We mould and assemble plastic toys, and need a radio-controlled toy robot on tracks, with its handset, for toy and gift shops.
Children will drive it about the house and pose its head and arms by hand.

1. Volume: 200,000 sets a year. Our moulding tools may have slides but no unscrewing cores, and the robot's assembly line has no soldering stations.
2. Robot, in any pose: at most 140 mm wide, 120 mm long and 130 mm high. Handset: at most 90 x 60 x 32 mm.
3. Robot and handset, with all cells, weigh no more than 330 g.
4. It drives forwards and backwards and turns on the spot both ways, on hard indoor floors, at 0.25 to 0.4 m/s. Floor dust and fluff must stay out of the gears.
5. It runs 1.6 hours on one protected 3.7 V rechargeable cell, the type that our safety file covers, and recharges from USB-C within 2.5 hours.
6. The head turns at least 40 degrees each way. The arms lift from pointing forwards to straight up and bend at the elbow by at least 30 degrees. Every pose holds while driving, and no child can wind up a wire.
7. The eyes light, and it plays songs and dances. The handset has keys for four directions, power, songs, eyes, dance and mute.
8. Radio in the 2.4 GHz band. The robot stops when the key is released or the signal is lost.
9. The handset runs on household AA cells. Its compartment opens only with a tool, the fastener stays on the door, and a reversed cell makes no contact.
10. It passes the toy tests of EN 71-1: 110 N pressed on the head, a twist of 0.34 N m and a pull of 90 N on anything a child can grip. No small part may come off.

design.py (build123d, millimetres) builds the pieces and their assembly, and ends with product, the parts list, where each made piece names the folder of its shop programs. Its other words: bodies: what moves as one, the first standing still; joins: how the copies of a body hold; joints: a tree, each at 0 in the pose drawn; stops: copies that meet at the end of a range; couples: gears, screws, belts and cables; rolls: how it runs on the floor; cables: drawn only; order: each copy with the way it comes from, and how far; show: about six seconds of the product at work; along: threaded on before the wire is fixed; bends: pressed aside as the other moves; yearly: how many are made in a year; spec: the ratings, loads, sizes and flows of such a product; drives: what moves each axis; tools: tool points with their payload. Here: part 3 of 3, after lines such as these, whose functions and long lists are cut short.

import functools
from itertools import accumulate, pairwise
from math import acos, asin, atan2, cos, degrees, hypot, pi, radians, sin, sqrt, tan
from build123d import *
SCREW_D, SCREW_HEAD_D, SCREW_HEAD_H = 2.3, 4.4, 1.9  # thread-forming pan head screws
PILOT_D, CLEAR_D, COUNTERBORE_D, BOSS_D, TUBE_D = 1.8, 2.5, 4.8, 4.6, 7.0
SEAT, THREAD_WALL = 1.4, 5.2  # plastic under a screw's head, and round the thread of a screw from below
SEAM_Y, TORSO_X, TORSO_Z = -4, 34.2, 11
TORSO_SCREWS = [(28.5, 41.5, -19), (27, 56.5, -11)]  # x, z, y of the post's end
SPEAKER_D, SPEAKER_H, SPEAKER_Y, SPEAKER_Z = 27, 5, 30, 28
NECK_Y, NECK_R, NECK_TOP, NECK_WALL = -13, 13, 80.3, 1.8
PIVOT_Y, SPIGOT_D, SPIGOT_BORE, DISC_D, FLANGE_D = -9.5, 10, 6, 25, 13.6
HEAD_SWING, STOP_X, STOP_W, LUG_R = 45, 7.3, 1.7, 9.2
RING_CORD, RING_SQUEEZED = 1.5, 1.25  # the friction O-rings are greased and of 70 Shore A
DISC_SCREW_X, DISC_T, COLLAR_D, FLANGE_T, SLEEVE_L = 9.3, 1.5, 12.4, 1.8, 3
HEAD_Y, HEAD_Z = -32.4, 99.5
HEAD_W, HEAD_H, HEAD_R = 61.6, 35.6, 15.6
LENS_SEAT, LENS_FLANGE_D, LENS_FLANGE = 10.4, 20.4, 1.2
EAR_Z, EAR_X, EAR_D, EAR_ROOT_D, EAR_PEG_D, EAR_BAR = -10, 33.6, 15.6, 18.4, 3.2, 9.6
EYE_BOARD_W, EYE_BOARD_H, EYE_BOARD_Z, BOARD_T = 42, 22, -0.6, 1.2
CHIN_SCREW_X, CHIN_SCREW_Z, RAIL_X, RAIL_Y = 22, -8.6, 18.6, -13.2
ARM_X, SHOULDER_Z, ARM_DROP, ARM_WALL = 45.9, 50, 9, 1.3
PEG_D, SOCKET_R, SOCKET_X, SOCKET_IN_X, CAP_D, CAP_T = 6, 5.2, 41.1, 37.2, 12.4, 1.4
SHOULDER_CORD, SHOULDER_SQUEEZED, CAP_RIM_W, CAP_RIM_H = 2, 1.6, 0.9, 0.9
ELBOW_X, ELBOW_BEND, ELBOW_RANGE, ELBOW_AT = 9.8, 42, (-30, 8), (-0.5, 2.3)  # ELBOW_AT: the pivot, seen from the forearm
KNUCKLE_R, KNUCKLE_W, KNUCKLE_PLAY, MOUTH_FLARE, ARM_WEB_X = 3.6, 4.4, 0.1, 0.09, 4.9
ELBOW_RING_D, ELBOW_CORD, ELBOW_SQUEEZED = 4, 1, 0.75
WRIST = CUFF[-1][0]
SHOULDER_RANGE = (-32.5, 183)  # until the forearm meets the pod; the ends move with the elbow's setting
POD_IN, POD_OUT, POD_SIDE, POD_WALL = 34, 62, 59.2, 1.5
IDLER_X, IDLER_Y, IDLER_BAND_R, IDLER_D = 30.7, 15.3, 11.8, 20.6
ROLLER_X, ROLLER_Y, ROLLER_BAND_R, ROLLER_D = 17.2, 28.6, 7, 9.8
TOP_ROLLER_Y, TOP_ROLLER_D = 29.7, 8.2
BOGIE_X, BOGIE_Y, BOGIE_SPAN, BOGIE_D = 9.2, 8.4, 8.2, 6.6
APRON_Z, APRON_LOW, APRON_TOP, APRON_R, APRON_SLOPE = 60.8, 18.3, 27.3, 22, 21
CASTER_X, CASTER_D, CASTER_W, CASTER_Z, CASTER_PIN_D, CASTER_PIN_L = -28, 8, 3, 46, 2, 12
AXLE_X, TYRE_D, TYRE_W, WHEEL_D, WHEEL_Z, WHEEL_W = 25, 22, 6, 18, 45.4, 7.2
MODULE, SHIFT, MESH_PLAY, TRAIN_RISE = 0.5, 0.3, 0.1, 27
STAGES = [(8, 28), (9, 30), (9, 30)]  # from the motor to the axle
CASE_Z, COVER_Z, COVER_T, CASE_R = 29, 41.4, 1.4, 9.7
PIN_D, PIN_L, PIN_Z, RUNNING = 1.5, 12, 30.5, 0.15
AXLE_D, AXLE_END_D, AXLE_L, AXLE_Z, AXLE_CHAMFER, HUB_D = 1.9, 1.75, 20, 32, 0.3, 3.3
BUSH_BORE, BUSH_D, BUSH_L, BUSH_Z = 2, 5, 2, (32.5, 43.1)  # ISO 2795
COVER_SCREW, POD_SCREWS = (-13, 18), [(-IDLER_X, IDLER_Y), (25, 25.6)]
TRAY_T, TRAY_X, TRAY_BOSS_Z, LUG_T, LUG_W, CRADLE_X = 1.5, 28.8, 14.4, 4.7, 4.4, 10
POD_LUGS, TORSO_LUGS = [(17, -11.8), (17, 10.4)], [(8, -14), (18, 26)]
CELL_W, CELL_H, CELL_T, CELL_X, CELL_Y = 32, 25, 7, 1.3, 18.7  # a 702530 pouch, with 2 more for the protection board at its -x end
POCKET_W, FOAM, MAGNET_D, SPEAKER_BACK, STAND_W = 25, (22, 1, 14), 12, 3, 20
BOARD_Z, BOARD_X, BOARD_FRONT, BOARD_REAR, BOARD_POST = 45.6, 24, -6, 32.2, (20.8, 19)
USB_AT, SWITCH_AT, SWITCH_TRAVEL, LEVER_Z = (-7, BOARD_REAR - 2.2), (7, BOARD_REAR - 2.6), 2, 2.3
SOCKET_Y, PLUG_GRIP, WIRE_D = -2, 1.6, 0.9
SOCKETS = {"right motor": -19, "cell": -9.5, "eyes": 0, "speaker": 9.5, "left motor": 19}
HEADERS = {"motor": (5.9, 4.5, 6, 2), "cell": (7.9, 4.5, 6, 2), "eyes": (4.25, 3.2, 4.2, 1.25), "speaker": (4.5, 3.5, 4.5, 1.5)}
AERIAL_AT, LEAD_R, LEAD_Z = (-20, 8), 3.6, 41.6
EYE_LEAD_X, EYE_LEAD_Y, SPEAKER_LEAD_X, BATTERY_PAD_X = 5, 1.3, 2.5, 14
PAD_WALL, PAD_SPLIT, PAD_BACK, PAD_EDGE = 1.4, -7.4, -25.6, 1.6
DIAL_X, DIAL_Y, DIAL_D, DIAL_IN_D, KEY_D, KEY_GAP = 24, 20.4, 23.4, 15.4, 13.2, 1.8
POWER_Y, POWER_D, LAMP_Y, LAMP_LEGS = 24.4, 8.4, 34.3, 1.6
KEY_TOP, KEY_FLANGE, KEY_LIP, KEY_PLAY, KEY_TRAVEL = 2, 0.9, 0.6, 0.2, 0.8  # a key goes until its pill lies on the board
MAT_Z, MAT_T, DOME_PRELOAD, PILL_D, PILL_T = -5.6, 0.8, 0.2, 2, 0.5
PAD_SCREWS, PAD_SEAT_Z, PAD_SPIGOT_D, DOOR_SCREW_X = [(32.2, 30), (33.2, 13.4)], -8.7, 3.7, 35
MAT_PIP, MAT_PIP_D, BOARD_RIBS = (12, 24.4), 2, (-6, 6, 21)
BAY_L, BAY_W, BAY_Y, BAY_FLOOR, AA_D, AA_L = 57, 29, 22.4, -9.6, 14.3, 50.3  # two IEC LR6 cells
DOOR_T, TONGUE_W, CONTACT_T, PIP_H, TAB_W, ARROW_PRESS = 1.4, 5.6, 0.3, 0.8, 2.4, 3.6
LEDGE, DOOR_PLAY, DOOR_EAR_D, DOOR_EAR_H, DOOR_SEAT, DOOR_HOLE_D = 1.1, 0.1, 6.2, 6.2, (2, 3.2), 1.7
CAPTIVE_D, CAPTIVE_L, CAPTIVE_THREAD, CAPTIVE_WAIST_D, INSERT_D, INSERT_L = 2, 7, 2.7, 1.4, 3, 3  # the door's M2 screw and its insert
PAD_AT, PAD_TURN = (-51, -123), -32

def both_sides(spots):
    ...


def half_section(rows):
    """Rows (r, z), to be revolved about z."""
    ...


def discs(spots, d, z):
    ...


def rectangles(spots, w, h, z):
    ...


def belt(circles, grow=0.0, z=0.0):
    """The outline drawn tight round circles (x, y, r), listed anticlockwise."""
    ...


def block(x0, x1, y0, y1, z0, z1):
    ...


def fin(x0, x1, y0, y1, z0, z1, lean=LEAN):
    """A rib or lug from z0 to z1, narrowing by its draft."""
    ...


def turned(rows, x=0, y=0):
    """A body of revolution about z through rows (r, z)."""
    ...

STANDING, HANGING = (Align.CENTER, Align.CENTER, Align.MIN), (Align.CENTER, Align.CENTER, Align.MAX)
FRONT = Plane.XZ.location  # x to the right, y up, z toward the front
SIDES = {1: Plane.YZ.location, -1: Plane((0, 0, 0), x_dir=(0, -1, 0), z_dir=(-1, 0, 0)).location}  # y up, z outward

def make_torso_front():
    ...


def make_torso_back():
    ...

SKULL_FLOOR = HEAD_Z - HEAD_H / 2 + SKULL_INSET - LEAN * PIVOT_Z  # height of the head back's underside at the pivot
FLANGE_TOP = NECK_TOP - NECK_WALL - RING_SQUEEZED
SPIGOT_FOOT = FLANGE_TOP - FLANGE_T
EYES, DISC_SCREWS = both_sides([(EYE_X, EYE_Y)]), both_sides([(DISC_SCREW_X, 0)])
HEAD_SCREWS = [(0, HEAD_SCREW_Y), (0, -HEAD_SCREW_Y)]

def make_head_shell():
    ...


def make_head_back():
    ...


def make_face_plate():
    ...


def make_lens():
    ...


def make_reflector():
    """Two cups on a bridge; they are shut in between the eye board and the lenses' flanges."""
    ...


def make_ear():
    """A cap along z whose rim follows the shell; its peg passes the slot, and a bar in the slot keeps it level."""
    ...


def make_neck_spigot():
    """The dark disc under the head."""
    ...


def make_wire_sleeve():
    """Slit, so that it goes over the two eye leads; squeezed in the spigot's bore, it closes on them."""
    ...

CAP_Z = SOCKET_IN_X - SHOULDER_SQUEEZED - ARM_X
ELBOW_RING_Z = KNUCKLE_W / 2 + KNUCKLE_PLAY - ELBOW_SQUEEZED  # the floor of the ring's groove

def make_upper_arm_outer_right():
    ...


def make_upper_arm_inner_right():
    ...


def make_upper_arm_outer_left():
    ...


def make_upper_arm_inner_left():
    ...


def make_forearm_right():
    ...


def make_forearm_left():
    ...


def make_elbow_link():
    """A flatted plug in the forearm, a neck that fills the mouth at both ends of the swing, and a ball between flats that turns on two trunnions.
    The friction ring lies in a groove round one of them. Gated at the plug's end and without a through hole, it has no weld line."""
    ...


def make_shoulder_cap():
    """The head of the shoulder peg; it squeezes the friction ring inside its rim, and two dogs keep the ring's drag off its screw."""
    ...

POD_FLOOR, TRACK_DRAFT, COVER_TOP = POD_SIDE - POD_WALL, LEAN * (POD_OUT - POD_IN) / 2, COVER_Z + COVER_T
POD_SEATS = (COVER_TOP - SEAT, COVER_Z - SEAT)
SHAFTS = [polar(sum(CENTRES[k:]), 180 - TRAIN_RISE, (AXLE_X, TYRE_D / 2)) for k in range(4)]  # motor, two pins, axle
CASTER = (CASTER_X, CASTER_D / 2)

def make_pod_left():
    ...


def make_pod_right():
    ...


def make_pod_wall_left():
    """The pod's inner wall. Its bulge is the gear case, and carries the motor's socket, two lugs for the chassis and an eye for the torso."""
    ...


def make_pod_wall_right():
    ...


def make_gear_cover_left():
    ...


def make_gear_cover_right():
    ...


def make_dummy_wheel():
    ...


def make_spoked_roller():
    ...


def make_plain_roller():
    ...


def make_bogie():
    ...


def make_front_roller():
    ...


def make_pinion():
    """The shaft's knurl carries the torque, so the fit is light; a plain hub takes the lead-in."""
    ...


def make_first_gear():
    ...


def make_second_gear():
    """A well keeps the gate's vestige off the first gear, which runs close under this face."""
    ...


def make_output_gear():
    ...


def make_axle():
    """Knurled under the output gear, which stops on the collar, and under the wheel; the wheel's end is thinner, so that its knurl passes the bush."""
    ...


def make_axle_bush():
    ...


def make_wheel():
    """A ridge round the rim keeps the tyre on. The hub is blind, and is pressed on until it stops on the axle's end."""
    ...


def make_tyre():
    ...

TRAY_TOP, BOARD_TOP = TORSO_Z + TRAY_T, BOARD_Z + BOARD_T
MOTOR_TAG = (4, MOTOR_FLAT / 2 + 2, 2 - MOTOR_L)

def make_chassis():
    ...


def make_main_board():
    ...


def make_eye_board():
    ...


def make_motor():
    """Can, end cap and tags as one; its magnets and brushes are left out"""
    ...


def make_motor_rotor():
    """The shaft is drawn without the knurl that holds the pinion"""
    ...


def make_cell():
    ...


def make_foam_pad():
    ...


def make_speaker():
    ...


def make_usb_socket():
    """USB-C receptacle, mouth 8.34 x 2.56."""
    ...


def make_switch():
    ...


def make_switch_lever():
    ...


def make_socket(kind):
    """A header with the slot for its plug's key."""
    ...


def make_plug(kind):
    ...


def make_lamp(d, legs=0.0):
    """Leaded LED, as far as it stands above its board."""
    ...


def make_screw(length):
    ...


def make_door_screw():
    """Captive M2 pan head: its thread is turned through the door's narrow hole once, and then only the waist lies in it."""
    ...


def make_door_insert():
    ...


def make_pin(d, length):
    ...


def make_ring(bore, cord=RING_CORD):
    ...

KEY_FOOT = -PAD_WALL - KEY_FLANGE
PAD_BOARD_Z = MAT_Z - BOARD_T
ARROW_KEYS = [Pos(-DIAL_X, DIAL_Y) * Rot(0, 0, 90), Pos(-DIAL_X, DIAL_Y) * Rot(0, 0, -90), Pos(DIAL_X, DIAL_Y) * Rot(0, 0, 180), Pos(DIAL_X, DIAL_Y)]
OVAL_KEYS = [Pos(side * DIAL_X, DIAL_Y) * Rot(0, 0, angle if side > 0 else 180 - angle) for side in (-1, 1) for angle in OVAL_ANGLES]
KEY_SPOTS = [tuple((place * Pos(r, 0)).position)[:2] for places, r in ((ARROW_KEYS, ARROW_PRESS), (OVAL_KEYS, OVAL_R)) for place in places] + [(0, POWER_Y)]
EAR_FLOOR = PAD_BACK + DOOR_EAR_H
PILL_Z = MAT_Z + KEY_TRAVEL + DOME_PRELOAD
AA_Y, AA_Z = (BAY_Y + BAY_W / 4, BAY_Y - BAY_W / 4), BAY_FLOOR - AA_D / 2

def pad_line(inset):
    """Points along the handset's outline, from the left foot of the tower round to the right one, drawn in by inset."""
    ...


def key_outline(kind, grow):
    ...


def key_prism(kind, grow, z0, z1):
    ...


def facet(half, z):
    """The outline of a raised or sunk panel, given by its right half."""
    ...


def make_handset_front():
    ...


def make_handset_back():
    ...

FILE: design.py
@functools.cache
def make_battery_door():
    """It lies on the bay's ledges. Its ear holds the screw captive, with room for all the thread to draw back into."""
    top, (seat, under) = PAD_BACK + DOOR_T, (PAD_BACK + z for z in DOOR_SEAT)
    head, hole, room = COUNTERBORE_D / 2 - 0.25, DOOR_HOLE_D / 2, CAPTIVE_D / 2 + 0.25
    with BuildPart() as door:
        with BuildSketch(Plane.XY.offset(PAD_BACK)):
            with Locations((0, BAY_Y)):
                RectangleRounded(BAY_L, BAY_W + 2 * (LEDGE - DOOR_PLAY), 2.5)
            with Locations((DOOR_SCREW_X - 4, BAY_Y)):
                SlotCenterToCenter(8, DOOR_EAR_D + 0.1)
        extrude(amount=DOOR_T)
        add(turned([(0, top), (DOOR_EAR_D / 2, top), (DOOR_EAR_D / 2 - 0.05, under), (room + 1.2, under + 0.3), (room + 1.1, EAR_FLOOR), (0, EAR_FLOOR)], DOOR_SCREW_X, BAY_Y))
        extrude(rectangles([(1 - BAY_L / 2, BAY_Y)], 2, TONGUE_W, top), amount=1.2)
        extrude(rectangles([(-1 - BAY_L / 2, BAY_Y)], 2, TONGUE_W, top + 0.1), amount=1.1)
        add(turned([(0, PAD_BACK), (head + 0.05, PAD_BACK), (head, seat), (hole, seat), (hole, under), (room, under), (room + 0.05, EAR_FLOOR), (0, EAR_FLOOR)],
                   DOOR_SCREW_X, BAY_Y), mode=Mode.SUBTRACT)
    return door.part


def key_cap(kind, marks):
    with BuildPart() as key:
        extrude(Pos(0, 0, -PAD_WALL) * key_outline(kind, 0), amount=KEY_TOP + PAD_WALL)
        fillet(key.edges().group_by(Axis.Z)[-1], 0.6)
        extrude(Pos(0, 0, KEY_FOOT) * key_outline(kind, KEY_LIP), amount=KEY_FLANGE)
        add(key_prism(kind, -1.1, KEY_FOOT, KEY_TOP - 1.5).cut(block(-20, 20, -1.1, 1.1, -9, 9)), mode=Mode.SUBTRACT)
        if marks:
            add(marks, mode=Mode.SUBTRACT)
    return key.part


@functools.cache
def make_arrow_key():
    return key_cap("arrow", [Solid.extrude_taper(facet([(2.1, 2.3), (0.1, 5)], KEY_TOP).face(), (0, 0, -0.3), 45).moved(Rot(0, 0, -90))])


@functools.cache
def make_oval_key():
    return key_cap("oval", [])


@functools.cache
def make_power_key():
    vee = half_section([(1.7, KEY_TOP), (2.05, KEY_TOP - 0.3), (2.4, KEY_TOP)]).face()
    return key_cap("power", [Solid.revolve(vee, 280, Axis.Z).moved(Rot(0, 0, 130)), fin(-0.35, 0.35, 0.2, 2.9, KEY_TOP, KEY_TOP - 0.3, 0.9)])


@functools.cache
def make_contact_mat():
    """A dome under each key, drawn at its free height; its stud is cured onto a carbon pill."""
    top, crown = MAT_Z + MAT_T, KEY_FOOT + DOME_PRELOAD
    pill = PILL_Z + PILL_T
    lobe = [(*KEY_SPOTS[6], 3.2), (*KEY_SPOTS[3], 3.3), (DIAL_X, POWER_Y, 3.3), (DIAL_X - ARROW_PRESS, DIAL_Y, 3.3), (*KEY_SPOTS[7], 2.8)]
    with BuildPart() as mat:
        extrude(Face(belt(lobe, 0, MAT_Z)), amount=MAT_T)
        mirror(about=Plane.YZ)
        extrude(rectangles([(0, POWER_Y)], 2 * DIAL_X, 6.4, MAT_Z), amount=MAT_T)
        with Locations(*KEY_SPOTS):
            add(turned([(0, top), (2.7, top), (1.7, crown - 0.9), (1.7, crown), (0, crown)]))
            add(turned([(0, MAT_Z), (2.3, MAT_Z), (2.1, top), (1.3, crown - 1.3), (1.1, crown - 1.3), (1.1, pill), (0, pill)]), mode=Mode.SUBTRACT)
        extrude(discs(both_sides([MAT_PIP]), MAT_PIP_D + 0.2, MAT_Z), amount=-BOARD_T)
    return mat.part


def make_contact_pill():
    with BuildPart() as pill:
        Cylinder(PILL_D / 2, PILL_T, align=STANDING)
    return pill.part


def handset_board_outline():
    line = Edge.make_spline(pad_line(PAD_WALL + 0.35))
    return [(round((line @ (k / 60)).X, 2), round((line @ (k / 60)).Y, 2)) for k in range(61)]


@functools.cache
def make_handset_board():
    with BuildPart() as board:
        with BuildSketch():
            Polygon(*handset_board_outline(), align=None)
            with Locations(*both_sides(PAD_SCREWS)):
                Circle(PAD_SPIGOT_D / 2 + 0.05, mode=Mode.SUBTRACT)
            with Locations(*both_sides([MAT_PIP])):
                Circle(MAT_PIP_D / 2, mode=Mode.SUBTRACT)
        extrude(amount=BOARD_T)
    return board.part


def make_contact(*ends):
    """A plate for one AA cell or two, at the bay's -x end, with a pip for plus or a conical spring for minus."""
    # The spring's coils are drawn as their cone and the tabs without their barbs
    x, spring = -BAY_L / 2 + CONTACT_T, BAY_L - AA_L - PIP_H - 2 * CONTACT_T
    spots = [0] if len(ends) == 1 else [BAY_W / 4, -BAY_W / 4]
    with BuildPart() as contact:
        add(block(x - CONTACT_T, x, spots[-1] - 3.6, spots[0] + 3.6, AA_Z - 4, BAY_FLOOR))
        for y, end in zip(spots, ends):
            add(block(x - CONTACT_T, x, y - TAB_W / 2, y + TAB_W / 2, BAY_FLOOR, PAD_BOARD_Z - 0.3))
            rows = [(0, 0), (2.2, 0), (1.8, PIP_H), (0, PIP_H)] if end == "plus" else [(2.9, 0), (3.4, 0), (2.2, spring), (1.7, spring)]
            add(turned(rows).moved(Pos(x, y, AA_Z) * Rot(0, 90, 0)))
    return contact.part


def make_aa_cell():
    with BuildPart() as cell:
        r = AA_D / 2
        revolve(half_section([(0, 0), (r - 0.4, 0), (r, 0.5), (r, AA_L - 1.7), (r - 0.4, AA_L - 1.2), (2.55, AA_L - 1.2), (2.55, AA_L), (0, AA_L)]), Axis.Z)
    return cell.part


# Where the pieces stand. Copy 1 of a pair is on the robot's left (+x), copy 2 on its right

HANDS = {1: "left", -1: "right"}
FLIP = Rot(180, 0, 0)
HEAD = Pos(0, HEAD_Y, HEAD_Z) * FRONT
BOARD = Pos(0, 0, BOARD_TOP)
HANDSET = Pos(*PAD_AT, 0) * Rot(0, 0, PAD_TURN) * FRONT
SHOULDER = {s: SIDES[s] * Pos(s * SEAM_Y, SHOULDER_Z, ARM_X) * Rot(0, 0, s * ARM_DROP) for s in HANDS}
ELBOW = {s: SHOULDER[s] * Pos(-s * ELBOW_X, 0) for s in HANDS}
FOREARMS = {s: ELBOW[s] * Rot(0, 0, -s * ELBOW_BEND) * Pos(s * ELBOW_AT[0], -ELBOW_AT[1], s * KNUCKLE_PLAY / 2) for s in HANDS}
LINKS = {s: FOREARMS[s] * Rot(0, 90 + s * 90, 0) for s in HANDS}


def on_pod(side, spot, z=0, turn=0):
    return SIDES[side] * Pos(side * spot[0], spot[1], z) * Rot(0, 0, turn)


def on_shaft(side, k, turn=0):
    return on_pod(side, SHAFTS[k], 0, (180 - TRAIN_RISE if side > 0 else TRAIN_RISE) + turn)


if __name__ == "__main__":
    short_screw, long_screw, motor, rotor, aa_cell = make_screw(6), make_screw(8), make_motor(), make_motor_rotor(), make_aa_cell()
    gear_pin, roller_pin, socket, plug, pill = make_pin(PIN_D, PIN_L), make_pin(CASTER_PIN_D, CASTER_PIN_L), make_socket("motor"), make_plug("motor"), make_contact_pill()
    eye_lamp, shoulder_ring, elbow_ring, bush = make_lamp(5), make_ring(PEG_D, SHOULDER_CORD), make_ring(ELBOW_RING_D, ELBOW_CORD), make_axle_bush()
    assembly = Compound(children=[
        Location() * make_chassis(),  # Chassis-1
        Location() * make_torso_front(),  # Torso front-1
        Location() * make_torso_back(),  # Torso back-1
        *[Pos(x, y + SEAT, z) * Rot(-90, 0, 0) * long_screw for x, z, y in both_sides(TORSO_SCREWS)],  # Torso screw
        *[Pos(x, y, TRAY_BOSS_Z - SEAT) * FLIP * short_screw for x, y in both_sides(POD_LUGS + TORSO_LUGS)],  # Chassis screw
        SIDES[1] * make_pod_left(),  # Pod left-1
        SIDES[-1] * make_pod_right(),  # Pod right-1
        SIDES[1] * make_pod_wall_left(),  # Pod wall left-1
        SIDES[-1] * make_pod_wall_right(),  # Pod wall right-1
        SIDES[1] * make_gear_cover_left(),  # Gear cover left-1
        SIDES[-1] * make_gear_cover_right(),  # Gear cover right-1
        *[on_pod(s, COVER_SCREW, COVER_TOP) * short_screw for s in HANDS],  # Cover screw
        *[on_pod(s, spot, z) * FLIP * long_screw for s in HANDS for spot, z in zip(POD_SCREWS, POD_SEATS)],  # Pod screw
        *[on_pod(s, spot, POD_SIDE) * make_dummy_wheel() for s in HANDS for spot in both_sides([(IDLER_X, IDLER_Y)])],  # Dummy wheel
        *[on_pod(s, spot, APRON_Z) * make_spoked_roller() for s in HANDS for spot in both_sides([(ROLLER_X, ROLLER_Y)])],  # Spoked roller
        *[on_pod(s, (0, TOP_ROLLER_Y), POD_SIDE) * make_plain_roller() for s in HANDS],  # Plain roller
        *[on_pod(s, spot, POD_SIDE) * make_bogie() for s in HANDS for spot in both_sides([(BOGIE_X, BOGIE_Y)])],  # Bogie
        *[on_pod(s, CASTER, CASTER_Z) * make_front_roller() for s in HANDS],  # Front roller
        *[on_pod(s, CASTER, CASTER_Z - CASTER_PIN_L / 2) * roller_pin for s in HANDS],  # Roller pin
        *[on_pod(s, SHAFTS[0], CASE_Z) * motor for s in HANDS],  # Motor
        *[on_pod(s, SHAFTS[0], CASE_Z) * rotor for s in HANDS],  # Motor rotor
        *[on_shaft(s, 0, 180 / STAGES[0][0]) * make_pinion() for s in HANDS],  # Pinion
        *[on_shaft(s, 1) * make_first_gear() for s in HANDS],  # First gear
        *[on_shaft(s, 2) * make_second_gear() for s in HANDS],  # Second gear
        *[on_shaft(s, 3) * make_output_gear() for s in HANDS],  # Output gear
        *[on_pod(s, SHAFTS[k], PIN_Z) * gear_pin for s in HANDS for k in (1, 2)],  # Gear pin
        *[on_pod(s, SHAFTS[3], AXLE_Z) * make_axle() for s in HANDS],  # Axle
        *[on_pod(s, SHAFTS[3], z) * bush for s in HANDS for z in BUSH_Z],  # Axle bush
        *[on_pod(s, SHAFTS[3], WHEEL_Z + WHEEL_W / 2) * make_wheel() for s in HANDS],  # Wheel
        *[on_pod(s, SHAFTS[3], WHEEL_Z + WHEEL_W / 2) * make_tyre() for s in HANDS],  # Tyre
        Pos(CELL_X, CELL_Y, TRAY_TOP) * make_cell(),  # Cell-1
        Pos(0, CELL_Y - CELL_T / 2 - 0.5, TRAY_TOP + 12) * make_foam_pad(),  # Foam pad-1
        Pos(0, 0, BOARD_Z) * make_main_board(),  # Main board-1
        *[BOARD * Pos(x, y) * short_screw for x, y in both_sides([BOARD_POST])],  # Board screw
        BOARD * Pos(*USB_AT) * make_usb_socket(),  # Charging socket-1
        BOARD * Pos(*SWITCH_AT) * make_switch(),  # Switch-1
        BOARD * Pos(SWITCH_AT[0] - SWITCH_TRAVEL / 2, SWITCH_AT[1]) * make_switch_lever(),  # Switch lever-1
        *[BOARD * Pos(SOCKETS[f"{hand} motor"], SOCKET_Y) * socket for hand in HANDS.values()],  # Socket
        *[BOARD * Pos(SOCKETS[f"{hand} motor"], SOCKET_Y) * plug for hand in HANDS.values()],  # Plug
        BOARD * Pos(SOCKETS["cell"], SOCKET_Y) * make_socket("cell"),  # Cell socket-1
        BOARD * Pos(SOCKETS["cell"], SOCKET_Y) * make_plug("cell"),  # Cell plug-1
        BOARD * Pos(SOCKETS["eyes"], SOCKET_Y) * make_socket("eyes"),  # Eye socket-1
        BOARD * Pos(SOCKETS["eyes"], SOCKET_Y) * make_plug("eyes"),  # Eye plug-1
        BOARD * Pos(SOCKETS["speaker"], SOCKET_Y) * make_socket("speaker"),  # Speaker socket-1
        BOARD * Pos(SOCKETS["speaker"], SOCKET_Y) * make_plug("speaker"),  # Speaker plug-1
        Pos(0, SPEAKER_Y, SPEAKER_Z) * Rot(-90, 0, 0) * make_speaker(),  # Speaker-1
        Pos(0, PIVOT_Y) * make_neck_spigot(),  # Neck spigot-1
        Pos(0, PIVOT_Y, FLANGE_TOP + RING_SQUEEZED / 2) * make_ring(SPIGOT_D),  # Neck ring-1
        Pos(0, PIVOT_Y, SPIGOT_FOOT) * make_wire_sleeve(),  # Wire sleeve-1
        HEAD * make_head_shell(),  # Head shell-1
        HEAD * make_head_back(),  # Head back-1
        HEAD * make_face_plate(),  # Face plate-1
        *[HEAD * Pos(x, y, LENS_SEAT) * make_lens() for x, y in EYES],  # Lens
        HEAD * make_reflector(),  # Reflector-1
        HEAD * Pos(0, 0, EYE_BOARD_Z) * make_eye_board(),  # Eye board-1
        *[HEAD * Pos(x, y, EYE_BOARD_Z + BOARD_T) * eye_lamp for x, y in EYES],  # Eye LED
        *[SIDES[s] * Pos(s * (HEAD_Y - EAR_Z), HEAD_Z) * Rot(0, 0, 90 - s * 90) * make_ear() for s in HANDS],  # Ear
        *[HEAD * Pos(x, y, EYE_BOARD_Z - SEAT) * FLIP * long_screw for x, y in HEAD_SCREWS],  # Face screw
        *[Pos(s * CHIN_SCREW_X, HEAD_Y - CHIN_SCREW_Z, HEAD_Z + RAIL_Y - 1.2) * FLIP * short_screw for s in HANDS],  # Chin screw
        *[Pos(s * DISC_SCREW_X, PIVOT_Y, SKULL_FLOOR - 1.2) * FLIP * short_screw for s in HANDS],  # Neck screw
        SHOULDER[1] * make_upper_arm_inner_left(),  # Upper arm inner left-1
        SHOULDER[-1] * make_upper_arm_inner_right(),  # Upper arm inner right-1
        SHOULDER[1] * make_upper_arm_outer_left(),  # Upper arm outer left-1
        SHOULDER[-1] * make_upper_arm_outer_right(),  # Upper arm outer right-1
        *[SHOULDER[s] * Pos(0, 0, CAP_Z + SHOULDER_SQUEEZED / 2) * shoulder_ring for s in HANDS],  # Shoulder ring
        *[SHOULDER[s] * Pos(0, 0, CAP_Z) * make_shoulder_cap() for s in HANDS],  # Shoulder cap
        *[SHOULDER[s] * Pos(0, 0, CAP_Z - CAP_T) * FLIP * short_screw for s in HANDS],  # Shoulder screw
        *[LINKS[s] * Pos(*ELBOW_AT, ELBOW_RING_Z + ELBOW_SQUEEZED / 2) * elbow_ring for s in HANDS],  # Elbow ring
        *[LINKS[s] * make_elbow_link() for s in HANDS],  # Elbow link
        FOREARMS[1] * make_forearm_left(),  # Forearm left-1
        FOREARMS[-1] * make_forearm_right(),  # Forearm right-1
        HANDSET * make_handset_front(),  # Handset front-1
        HANDSET * make_handset_back(),  # Handset back-1
        HANDSET * make_battery_door(),  # Battery door-1
        *[HANDSET * place * make_arrow_key() for place in ARROW_KEYS],  # Arrow key
        *[HANDSET * place * make_oval_key() for place in OVAL_KEYS],  # Oval key
        HANDSET * Pos(0, POWER_Y) * make_power_key(),  # Power key-1
        HANDSET * make_contact_mat(),  # Contact mat-1
        *[HANDSET * Pos(x, y, PILL_Z) * pill for x, y in KEY_SPOTS],  # Contact pill
        HANDSET * Pos(0, 0, PAD_BOARD_Z) * make_handset_board(),  # Handset board-1
        HANDSET * Pos(0, LAMP_Y, MAT_Z + LAMP_LEGS) * make_lamp(3, LAMP_LEGS),  # Handset LED-1
        HANDSET * Pos(0, AA_Y[0]) * make_contact("plus"),  # Plus contact-1
        HANDSET * Pos(0, AA_Y[1]) * make_contact("minus"),  # Minus contact-1
        HANDSET * Pos(0, BAY_Y) * Rot(0, 0, 180) * make_contact("plus", "minus"),  # Bridge contact-1
        *[HANDSET * Pos(s * (BAY_L / 2 - CONTACT_T - PIP_H - AA_L), y, AA_Z) * Rot(0, s * 90, 0) * aa_cell for s, y in zip((-1, 1), AA_Y)],  # AA cell
        *[HANDSET * Pos(x, y, PAD_SEAT_Z) * FLIP * short_screw for x, y in both_sides(PAD_SCREWS)],  # Handset screw
        HANDSET * Pos(DOOR_SCREW_X, BAY_Y, EAR_FLOOR) * FLIP * make_door_insert(),  # Door insert-1
        HANDSET * Pos(DOOR_SCREW_X, BAY_Y, PAD_BACK + DOOR_SEAT[0]) * FLIP * make_door_screw(),  # Door screw-1
    ])


PINK, TURQUOISE, BLACK, WHITE = "#e6a6dc plastic", "#3fc1cf plastic", "#1b1b1d plastic", "#f2f2f2 plastic"
MOULDED = [("ABS", PINK, ["Torso front", "Torso back", "Head shell", "Dummy wheel", "Spoked roller", "Plain roller", "Bogie", "Arrow key", "Oval key", "Power key"]),
           ("ABS", TURQUOISE, ["Chassis", "Pod left", "Pod right", "Pod wall left", "Pod wall right", "Gear cover left", "Gear cover right", "Head back", "Face plate", "Ear"]),
           ("ABS", BLACK, ["Upper arm inner left", "Upper arm inner right", "Upper arm outer left", "Upper arm outer right", "Forearm left", "Forearm right", "Elbow link", "Wheel"]),
           ("ABS", WHITE, ["Reflector", "Handset front", "Handset back", "Battery door"]),
           ("acetal (POM)", WHITE, ["Pinion", "Second gear", "Shoulder cap"]),
           ("PA6", WHITE, ["First gear", "Output gear"]),
           ("acetal (POM)", TURQUOISE, ["Front roller"]),
           ("acetal (POM)", BLACK, ["Neck spigot"]),
           ("PC", "#07090f tinted plastic", ["Lens"]),
           ("TPE", "black rubber", ["Tyre"]),
           ("silicone", "light grey rubber", ["Contact mat"])]
MADE = [*MOULDED, ("bolt steel 23MnB4", "nickel", ["Axle"]), ("FR4", "green", ["Main board", "Eye board", "Handset board"])]
SCREWS = {6: ["Chassis screw", "Cover screw", "Board screw", "Chin screw", "Neck screw", "Shoulder screw", "Handset screw"], 8: ["Torso screw", "Pod screw", "Face screw"]}
MOTOR = "brushed DC motor size 130 with knurled shaft, 3.7 V, 10000 rpm at 0.25 A, stall 0.9 A, with 100 nF suppressor"
SWITCH = "slide switch SK-12, right angle, 0.3 A"
piece_list = {
    **{name: {"folder": name.lower().replace(" ", "_"), "material": material, "finish": finish} for material, finish, names in MADE for name in names},
    **{name: {"bought": f"TAPPING {SCREW_D}x{length}"} for length, names in SCREWS.items() for name in names},
    "Gear pin": {"bought": f"ISO2338 {PIN_D}x{PIN_L}"},
    "Roller pin": {"bought": f"ISO2338 {CASTER_PIN_D}x{CASTER_PIN_L}"},
    "Door screw": {"bought": f"captive pan head screw M{CAPTIVE_D} x {CAPTIVE_L}, shank waisted to {CAPTIVE_WAIST_D}", "material": "steel", "finish": "zinc steel", "grams": 0.2,
                   "threads": [{"male": True, "d": CAPTIVE_D, "pitch": 0.4, "from": [0, 0, CAPTIVE_THREAD - CAPTIVE_L], "to": [0, 0, -CAPTIVE_L]}]},
    "Door insert": {"bought": f"INSERT M{CAPTIVE_D}x{INSERT_L}"},
    "Contact pill": {"bought": f"conductive carbon keypad pill {PILL_D} x {PILL_T}, under 200 ohm", "material": "silicone", "finish": "black rubber", "grams": 0.002},
    "Neck ring": {"bought": f"ORING {SPIGOT_D}x{RING_CORD}"},
    "Shoulder ring": {"bought": f"ORING {PEG_D}x{SHOULDER_CORD}"},
    "Elbow ring": {"bought": f"ORING {ELBOW_RING_D}x{ELBOW_CORD}"},
    "Axle bush": {"bought": f"oiled plain bush ISO 2795, {BUSH_BORE} x {BUSH_D} x {BUSH_L}", "material": "sintered bronze", "finish": "bronze", "grams": 0.2},
    "Wire sleeve": {"bought": "slit cable grommet sleeve 6.2 x 2 x 3", "material": "silicone", "finish": "black rubber", "grams": 0.1},
    "AA cell": {"bought": "CELL AA", "grams": 23},
    "Motor": {"bought": MOTOR, "material": "steel", "finish": "zinc steel", "grams": 10},
    "Motor rotor": {"bought": MOTOR, "material": "steel", "finish": "steel", "grams": 5},

    "Cell": {"bought": "lithium polymer cell 702530, 3.7 V 500 mAh 5C, 32 long with its protection board (trips at 3 A), and a 10k thermistor on a third lead",
             "material": "aluminium", "finish": "aluminium", "grams": 11},
    "Foam pad": {"bought": "double-sided foam tape pad 22 x 14 x 1", "material": "foam", "finish": "black rubber", "grams": 0.1},
    "Speaker": {"bought": "speaker 27 mm, 8 ohm 0.5 W", "material": "steel", "finish": "dark grey paint", "grams": 5},
    "Charging socket": {"bought": "USB-C receptacle, 6 pins, 5 V 3 A", "material": "stainless steel 304", "finish": "steel", "grams": 0.5},
    "Switch": {"bought": SWITCH, "material": "steel", "finish": "steel", "grams": 0.5},
    "Switch lever": {"bought": SWITCH, "material": "PA6", "finish": BLACK, "grams": 0.1},
    **{name: {"bought": bought, "material": "PA6", "finish": WHITE, "grams": grams} for name, bought, grams in (
        ("Socket", "JST PH header B2B-PH-K, 2 A", 0.15), ("Plug", "JST PH plug PHR-2, 2 A", 0.1),
        ("Cell socket", "JST PH header B3B-PH-K, 2 A", 0.2), ("Cell plug", "JST PH plug PHR-3, 2 A", 0.15),
        ("Eye socket", "Molex PicoBlade header 53047-0210, 1 A", 0.06), ("Eye plug", "Molex PicoBlade plug 51021-0200, 1 A", 0.04),
        ("Speaker socket", "JST ZH header B2B-ZR, 1 A", 0.08), ("Speaker plug", "JST ZH plug ZHR-2, 1 A", 0.05))},
    "Eye LED": {"bought": "LED, blue, 5 mm, 20 mA", "material": "acrylic", "finish": "blue clear", "grams": 0.3},
    "Handset LED": {"bought": "LED, red, 3 mm, 5 mA", "material": "acrylic", "finish": "#8a1016 plastic", "grams": 0.1},
    **{f"{kind} contact": {"bought": f"AA battery contact plate with barbed tab, {what}", "material": "spring steel", "finish": "nickel", "grams": grams, "flexible": kind != "Plus"}
       for kind, what, grams in (("Plus", "with pip", 0.3), ("Minus", "with conical spring of free length 9", 0.5), ("Bridge", "with pip and conical spring of free length 9", 1))},
}


def spot(place, *p):
    return [round(v, 3) for v in (place * Pos(*p)).position]


def way(place, *v):
    return [round(b - a, 4) for a, b in zip((place * Pos()).position, (place * Pos(*v)).position)]


def copies(name, *numbers):
    return [f"{name}-{n}" for n in numbers or (1,)]


def put(what, coming=None, travel=30, **more):
    return {"put": [what] if isinstance(what, str) else what, **({"from": coming, "travel": travel} if coming else {}), **more}


def group(name, *steps):
    return {"group": name, "steps": list(steps)}


def lead(colour, *through):
    """A thin-walled wire of 26 AWG."""
    return {"d": WIRE_D, "finish": f"{colour} rubber", "through": [list(point) for point in through]}


def into_plug(x, kind):
    """Round the main board's front edge and down into a plug."""
    front, top, r = SOCKET_Y - 2 * LEAD_R, BOARD_TOP + HEADERS[kind][2] + PLUG_GRIP, LEAD_R
    return [("chassis", [x, front, BOARD_Z], UP), ("chassis", [x, front, top + 1], UP), ("chassis", [x, front + r, top + 1 + r], REAR),
            ("chassis", [x, SOCKET_Y, top + 1], DOWN), ("chassis", [x, SOCKET_Y, top], DOWN)]


def under_board(x, kind):
    return [("chassis", [x, SOCKET_Y - LEAD_R, LEAD_Z], AHEAD), *into_plug(x, kind)]


UP, DOWN, AHEAD, REAR = [0, 0, 1], [0, 0, -1], [0, -1, 0], [0, 1, 0]
RUN = 120
HEADER_PAIRS = [*((f"Plug-{n}", f"Socket-{n}") for n in (1, 2)), *((f"{name} plug-1", f"{name} socket-1") for name in ("Cell", "Eye", "Speaker"))]
PILLS = copies("Contact pill", *range(1, len(KEY_SPOTS) + 1))
FACING, BEHIND = way(HANDSET, 0, 0, 1), way(HANDSET, 0, 0, -1)
KEYS = dict(zip(("forward", "backward", "turn left", "turn right", "songs", "eyes", "dance", "mute", "power"),
                [*copies("Arrow key", 1, 2, 3, 4), *copies("Oval key", 1, 2, 3, 4), "Power key-1"]))
bodies = {"chassis": ["Chassis-1"], "switch": ["Switch lever-1"],
          "handset": [*(f"Handset {name}-1" for name in ("front", "back", "board", "LED")), *(f"{kind} contact-1" for kind in ("Plus", "Minus", "Bridge")),
                      *copies("AA cell", 1, 2), *copies("Handset screw", 1, 2, 3, 4), "Door screw-1", "Door insert-1", "Battery door-1", "Contact mat-1", *PILLS],
          **{f"{key} key": [copy] for key, copy in KEYS.items()},
          "head": ["Neck spigot-1", "Neck ring-1", "Wire sleeve-1", "Head shell-1", "Head back-1", "Face plate-1", "Reflector-1", "Eye board-1",
                   *(copy for name in ("Lens", "Eye LED", "Ear", "Face screw", "Chin screw", "Neck screw") for copy in copies(name, 1, 2))]}
joints = [{"name": "head", "type": "hinge", "on": "chassis", "moves": "head", "at": [0, PIVOT_Y, NECK_TOP], "axis": UP, "range": [-HEAD_SWING, HEAD_SWING],
           "holds_by": ["Neck ring-1", "Torso front-1"]},
          {"name": "switch", "type": "slide", "on": "chassis", "moves": "switch", "at": spot(BOARD, *SWITCH_AT, LEVER_Z), "axis": [1, 0, 0], "range": [0, SWITCH_TRAVEL],
           "holds_by": ["Switch lever-1", "Switch-1"]},
          {"name": "handset", "type": "slide", "on": "chassis", "moves": "handset", "at": spot(HANDSET, 0, BAY_Y, PAD_SPLIT), "axis": AHEAD, "range": [0, RUN], "loose": True},
          *({"name": f"{key} key", "type": "slide", "on": "handset", "moves": f"{key} key", "at": spot(HANDSET, *at, 0), "axis": BEHIND, "range": [0, KEY_TRAVEL]}
            for key, at in zip(KEYS, KEY_SPOTS))]
stops = [{"joint": "head", "at": s * HEAD_SWING, "between": ["Neck spigot-1", "Torso front-1"]} for s in HANDS]
joins = [["Speaker-1", "Chassis-1", "glue"], ["Foam pad-1", "Cell-1", "glue"], ["Foam pad-1", "Chassis-1", "glue"], ["Contact mat-1", "Handset board-1", "press"],
         ["Wire sleeve-1", "Neck spigot-1", "press"], ["Door insert-1", "Handset back-1", "press"], *(["Contact mat-1", pill, "overmould"] for pill in PILLS),
         *([copy, "Main board-1", "solder"] for copy in ("Charging socket-1", "Switch-1", *(socket for _, socket in HEADER_PAIRS))),
         *([*pair, "press"] for pair in HEADER_PAIRS),  # the plugs' friction lock
         ["Handset LED-1", "Handset board-1", "solder"],
         *([f"{kind} contact-1", "Handset back-1", "press"] for kind in ("Plus", "Minus", "Bridge"))]
couples, drives, wheels, sub_assemblies, cables = [], [], [], [], []
for n, (s, hand) in enumerate(HANDS.items(), 1):
    out, inward, pair = [s, 0, 0], [-s, 0, 0], (2 * n - 1, 2 * n)
    pod, wall, cover, inner, outer, forearm = (f"{name} {hand}-1" for name in ("Pod", "Pod wall", "Gear cover", "Upper arm inner", "Upper arm outer", "Forearm"))
    bushes = copies("Axle bush", *pair)
    trim = [*copies("Dummy wheel", *pair), *copies("Spoked roller", *pair), f"Plain roller-{n}", *copies("Bogie", *pair)]
    train = {"rotor": [f"Pinion-{n}", f"Motor rotor-{n}"], "first gear": [f"First gear-{n}"], "second gear": [f"Second gear-{n}"],
             "wheel": [f"Output gear-{n}", f"Axle-{n}", f"Wheel-{n}", f"Tyre-{n}"], "roller": [f"Front roller-{n}"]}
    for (name, members), at in zip(train.items(), [*SHAFTS, CASTER]):
        bodies[f"{hand} {name}"] = members
        joints.append({"name": f"{hand} {name}", "type": "hinge", "on": "chassis", "moves": f"{hand} {name}",
                       "at": spot(on_pod(s, at), 0, 0, CASTER_Z if name == "roller" else POD_IN), "axis": [1, 0, 0]})
    for (fast, slow), (small, large) in reversed(list(zip(pairwise(train), STAGES))):
        couples.append({"follows": f"{hand} {fast}", "drive": f"{hand} {slow}", "ratio": -large / small, "between": [train[fast][0], train[slow][0]]})
    # The motor gives 0.43 mN m at 0.25 A and 1.5 at the driver's limit of 0.67 A; the train is 38.9 to 1 and passes 73 %.
    # The tyre slips at 0.006 N m, which takes 0.17 A and leaves the full speed.
    drives.append({"joint": f"{hand} wheel", "by": [f"Motor-{n}", f"Motor rotor-{n}"], "rated": 0.012, "peak": 0.042, "speed": 1540})
    wheels += [[f"{hand} wheel", f"Tyre-{n}"], [f"{hand} roller", f"Front roller-{n}"]]
    bodies[f"{hand} upper arm"] = [inner, outer, f"Shoulder ring-{n}", f"Shoulder cap-{n}", f"Shoulder screw-{n}", f"Elbow ring-{n}"]
    bodies[f"{hand} forearm"] = [forearm, f"Elbow link-{n}"]
    joints += [{"name": f"{hand} shoulder", "type": "hinge", "on": "chassis", "moves": f"{hand} upper arm", "at": [s * SOCKET_X, SEAM_Y, SHOULDER_Z], "axis": [-1, 0, 0],
                "range": list(SHOULDER_RANGE), "holds_by": [f"Shoulder ring-{n}", "Torso front-1"]},
               {"name": f"{hand} elbow", "type": "hinge", "on": f"{hand} upper arm", "moves": f"{hand} forearm", "at": spot(ELBOW[s], 0, 0, 0), "axis": [-1, 0, 0],
                "range": list(ELBOW_RANGE), "holds_by": [f"Elbow ring-{n}", f"Elbow link-{n}"]}]
    stops += [{"joint": f"{hand} {joint}", "at": end, "between": [forearm, other]}
              for joint, ends, other in (("shoulder", SHOULDER_RANGE, pod), ("elbow", ELBOW_RANGE, outer)) for end in ends]
    joins += [*([copy, pod, "glue"] for copy in trim), [bushes[0], wall, "press"], [bushes[1], cover, "press"],
              [f"Pinion-{n}", f"Motor rotor-{n}", "press"], [f"Output gear-{n}", f"Axle-{n}", "press"], [f"Wheel-{n}", f"Axle-{n}", "press"],
              [f"Tyre-{n}", f"Wheel-{n}", "press"],  # stretched over the rim's ridge
              [f"Ear-{n}", "Head back-1", "glue"], [f"Eye LED-{n}", "Eye board-1", "solder"],
              [outer, inner, "glue"], [f"Elbow link-{n}", forearm, "glue"]]
    sub_assemblies += [
        group(f"{hand} motor", put([f"Motor-{n}", f"Motor rotor-{n}"]), put(f"Pinion-{n}", out, 10)),
        group(f"{hand} axle", put(f"Axle-{n}"), put(f"Output gear-{n}", inward, 15)),
        group(f"{hand} tyred wheel", put(f"Wheel-{n}"), put(f"Tyre-{n}", out, 10)),
        group(f"{hand} pod shell", put(pod), put(trim, out, 10)),
        group(f"{hand} gear cover", put(cover), put(bushes[1], out, 10)),
        group(f"{hand} pod", put(wall), put(bushes[0], out), put(f"@{hand} motor", inward, 20), put([*copies("Gear pin", *pair), f"Roller pin-{n}"], out),
              put(f"First gear-{n}", out), put(f"Second gear-{n}", out), put(f"@{hand} axle", out), put(f"@{hand} gear cover", out), put(f"Cover screw-{n}", out),
              put(f"@{hand} tyred wheel", out),  # pressed on against an anvil pin, which reaches the axle's end through the case
              put(f"Front roller-{n}", out), put(f"@{hand} pod shell", out), put(copies("Pod screw", *pair), inward, 40)),
        group(f"{hand} forearm", put(forearm), put(f"Elbow link-{n}", way(FOREARMS[s], s, 0, 0), 20), put(f"Elbow ring-{n}", way(LINKS[s], 0, 0, 1), 10)),
        group(f"{hand} arm", put(inner), put(f"@{hand} forearm", out, 15), put(outer, out, 15),
              put(f"Shoulder ring-{n}", inward, 10), put(f"Shoulder cap-{n}", inward, 10), put(f"Shoulder screw-{n}", inward, 10))]

order = [
    *sub_assemblies,
    group("main board", put("Main board-1"), put(["Charging socket-1", *(socket for _, socket in HEADER_PAIRS)], UP, 10), put(["Switch-1", "Switch lever-1"], UP, 10)),
    group("eye board", put("Eye board-1"), put(copies("Eye LED", 1, 2), AHEAD, 10)),
    group("neck", put("Neck spigot-1"), put("Neck ring-1", in_place="opened")),
    # The eye board comes with its leads and plug. The plug, 5.3 across its corners, passes the head back's slot, the shell's neck hole and the spigot as each goes on.
    group("head", put("Face plate-1"), put(copies("Lens", 1, 2), REAR), put("Reflector-1", REAR), put("@eye board", REAR), put("Head back-1", REAR),
          put(copies("Face screw", 1, 2), REAR, 50), put("Head shell-1", REAR, 60), put(copies("Chin screw", 1, 2), DOWN, 15), put("Ear-1", [1, 0, 0], 15),
          put("Ear-2", [-1, 0, 0], 15), put("@neck", DOWN, 15), put(copies("Neck screw", 1, 2), DOWN, 20), put("Wire sleeve-1", DOWN, 10)),
    group("key mat", put(PILLS), put("Contact mat-1", FACING, 10)),  # the pills are laid in the mould
    group("key board", put("Handset board-1"), put("Handset LED-1", FACING, 10), put("@key mat", FACING, 10)),
    group("battery bay", put("Handset back-1"), put("Door insert-1", BEHIND, 15), put(["Plus contact-1", "Minus contact-1", "Bridge contact-1"], BEHIND)),
    group("wired back", put("@battery bay"), put("@key board", FACING, 15)),  # the contacts' leads rise through the board and are soldered from above
    group("handset", put("Handset front-1"), *(put(key, BEHIND, 15) for key in KEYS.values()), put("@wired back", BEHIND, 15),
          put(copies("Handset screw", 1, 2, 3, 4), BEHIND), put("AA cell-1", BEHIND), put("AA cell-2", BEHIND),
          put("Battery door-1", way(HANDSET, 1, 0, -0.3), 15, turn={"at": spot(HANDSET, -BAY_L / 2, BAY_Y, PAD_BACK + DOOR_T), "axis": UP, "angle": 15}),
          put("Door screw-1", BEHIND, 15)),
    put("Chassis-1"), put("@left pod", UP, 50), put("@right pod", UP, 50), put(copies("Chassis screw", 1, 2, 3, 4), DOWN, 20),
    group("padded cell", put("Cell-1"), put("Foam pad-1", AHEAD, 10)), put("@padded cell", UP, 40), put("Speaker-1", UP, 40),
    put("@main board", UP), put(copies("Board screw", 1, 2), UP), put([*copies("Plug", 1, 2), "Speaker plug-1", "Cell plug-1"], UP, 15),
    put("Torso front-1", AHEAD, 50), put(copies("Chassis screw", 5, 6), DOWN, 20),
    put("@head", REAR, 70), put("@left arm", REAR, 50), put("@right arm", REAR, 50), put("Eye plug-1", UP, 8), put("Torso back-1", REAR, 70),
    put(copies("Torso screw", 1, 2, 3, 4), REAR, 60), put(copies("Chassis screw", 7, 8), DOWN, 20), put("@handset", AHEAD, 50)]

# Rails and leads:
#   VBUS, 5 V 0.5 A from the USB-C socket, feeds the charger (300 mA into the cell, watched by the cell's thermistor and a timer set just over 2.5 hours) and switches the robot off.
#   VBAT, 3.7 V, 2 A from the protected cell (2.5 A) by the "cell" plug. The slide switch works a 4 A low-threshold transistor that passes it as VSW, and so cuts both drives.
#   VSW feeds the motor driver for the "left motor" and "right motor" plugs. It chops each motor at 0.67 A (0.8 at most), also in starting and reversing,
#   and a resettable fuse in each motor's lead (holds 0.25 A, trips at 0.5) cuts a blocked one off.
#   VSW also feeds the sound chip and its transistor for the "speaker" plug (0.33 A).
#   The eyes (2 x 10 mA, by the "eyes" plug and the neck's spigot) hang on VBAT; the controller lights them, and the charger lets them glow while it charges.
#   3 V, 30 mA from a regulator on VSW, feeds the radio controller, whose aerial is a 31 mm wire. All together draw 1.72 A at the peak, 1.98 A at worst.
#   Radio controllers and sound chip are bought ready programmed, to stop the motors when the signal is lost; their pin-outs are assumed
#   The handset runs on 3 V, 15 mA from two AA cells, by two leads from their contacts.
for k, colour in ((1, "red"), (0, "yellow"), (-1, "black")):
    end, x, y, z = CELL_X - CELL_W / 2, SOCKETS["cell"] + k * HEADERS["cell"][3], CELL_Y - 1.5 - k, TRAY_TOP + CELL_H - 5
    rise = [([end, y, z], [-1, 0, 0]), ([end - 2.8, y, z + 2.8], UP), ([end - 2.8, y, LEAD_Z - LEAD_R], UP), ([end - 2.2 + k / 2, y - LEAD_R, LEAD_Z], [0.3, -1, 0])]
    cables.append(lead(colour, *(("chassis", *point) for point in rise), *under_board(x, "cell")))
for k, colour in ((1, "red"), (-1, "black")):
    for s, hand in HANDS.items():
        tag = spot(on_pod(s, SHAFTS[0], CASE_Z), k * MOTOR_TAG[0], *MOTOR_TAG[1:])
        cables.append(lead(colour, ("chassis", tag, UP), *into_plug(SOCKETS[f"{hand} motor"] + k, "motor")))
    x, y, z = SPEAKER_LEAD_X + 2 * k, SPEAKER_Y - SPEAKER_BACK, LEAD_Z - 6
    rise = [([x, y, z], AHEAD), ([x, y - 3, z + 3], UP), ([x, y - 6, LEAD_Z], AHEAD)]
    cables.append(lead(colour, *(("chassis", *point) for point in rise), *under_board(SOCKETS["speaker"] + k * HEADERS["speaker"][3] / 2, "speaker")))
    y, (_, _, height, pitch) = PIVOT_Y + k * WIRE_D / 2, HEADERS["eyes"]
    cables.append(lead(colour, ("head", spot(HEAD, EYE_LEAD_X, k * EYE_LEAD_Y, EYE_BOARD_Z), REAR), ("head", [5.6, y - 5, HEAD_Z - 6 + k * 0.4], [0, 1, -1.2]),
                       ("head", [1.6, y - 0.6, SKULL_FLOOR + 1], [-0.3, 0.15, -1]), *(("head", [0, y, SPIGOT_FOOT + z], DOWN) for z in (SLEEVE_L, 0)),
                       ("chassis", [k * 3, PIVOT_Y + 1, FLANGE_TOP - 11], [0, 0.5, -1]), ("chassis", [k * pitch / 2, SOCKET_Y, BOARD_TOP + height + PLUG_GRIP], DOWN)))
    x, y, z = -BAY_L / 2 + CONTACT_T, AA_Y[k < 0], PAD_BOARD_Z - WIRE_D / 2
    cables.append(lead(colour, *(("handset", spot(HANDSET, u, y, v), way(HANDSET, 1, 0, 0)) for u, v in ((x, z - 0.35), (-BATTERY_PAD_X, z)))))
x, y = AERIAL_AT  # a quarter wave, open at its far end
cables.append(lead("white", ("chassis", [x, y, BOARD_TOP], UP), ("chassis", [x, y, BOARD_TOP + 10], UP), ("chassis", [x + 5, y, BOARD_TOP + 15], [1, 0, 0]),
                   ("chassis", [x + 18, y, BOARD_TOP + 15], [1, 0, 0])))

product = {
    "name": "Radio-controlled tracked toy robot",
    "yearly": 200000,
    "pieces": piece_list, "bodies": bodies, "joins": joins, "joints": joints, "stops": stops, "couples": couples, "drives": drives,
    "bends": [["Contact mat-1", copy] for copy in KEYS.values()],
    "rolls": {"along": AHEAD, "wheels": wheels},
    "tools": [{"on": f"Forearm {hand}-1", "at": spot(FOREARMS[s], -s * (WRIST + 7), 0, -2), "payload_kg": 0.01} for s, hand in HANDS.items()],
    "cables": cables, "order": order,
    "show": [{"move": {"switch": SWITCH_TRAVEL}, "light": True, "seconds": 0.5},
             {"move": {"backward key": KEY_TRAVEL, "roll": -RUN, "handset": RUN, "head": 40, "left shoulder": 70, "right elbow": -28}, "seconds": 1.5},
             {"move": {"backward key": 0, "head": -40, "left shoulder": -20, "right shoulder": 120, "left elbow": -28, "right elbow": 0}, "seconds": 1.5},
             {"move": {"forward key": KEY_TRAVEL, "roll": 0, "handset": 0, "head": 0, "left shoulder": 120, "right shoulder": 0, "left elbow": 0}, "seconds": 1.5},
             {"move": {"forward key": 0, "left shoulder": 0}, "seconds": 1}],
    "spec": {"grams": 290, "volts": 3.7, "run_hours": 1.6,
             "loads": [{"on": "Head shell-1", "newtons": 110, "way": DOWN, "at": [0, PIVOT_Y, HEAD_Z + HEAD_H / 2]}, {"joint": "head", "newton_metres": 0.34},
                       {"joint": "left elbow", "newton_metres": 0.34},
                       {"on": "Forearm left-1", "newtons": 90, "way": way(FOREARMS[1], -1, 0, 0), "at": spot(FOREARMS[1], -WRIST, 0, 0)}]},
}
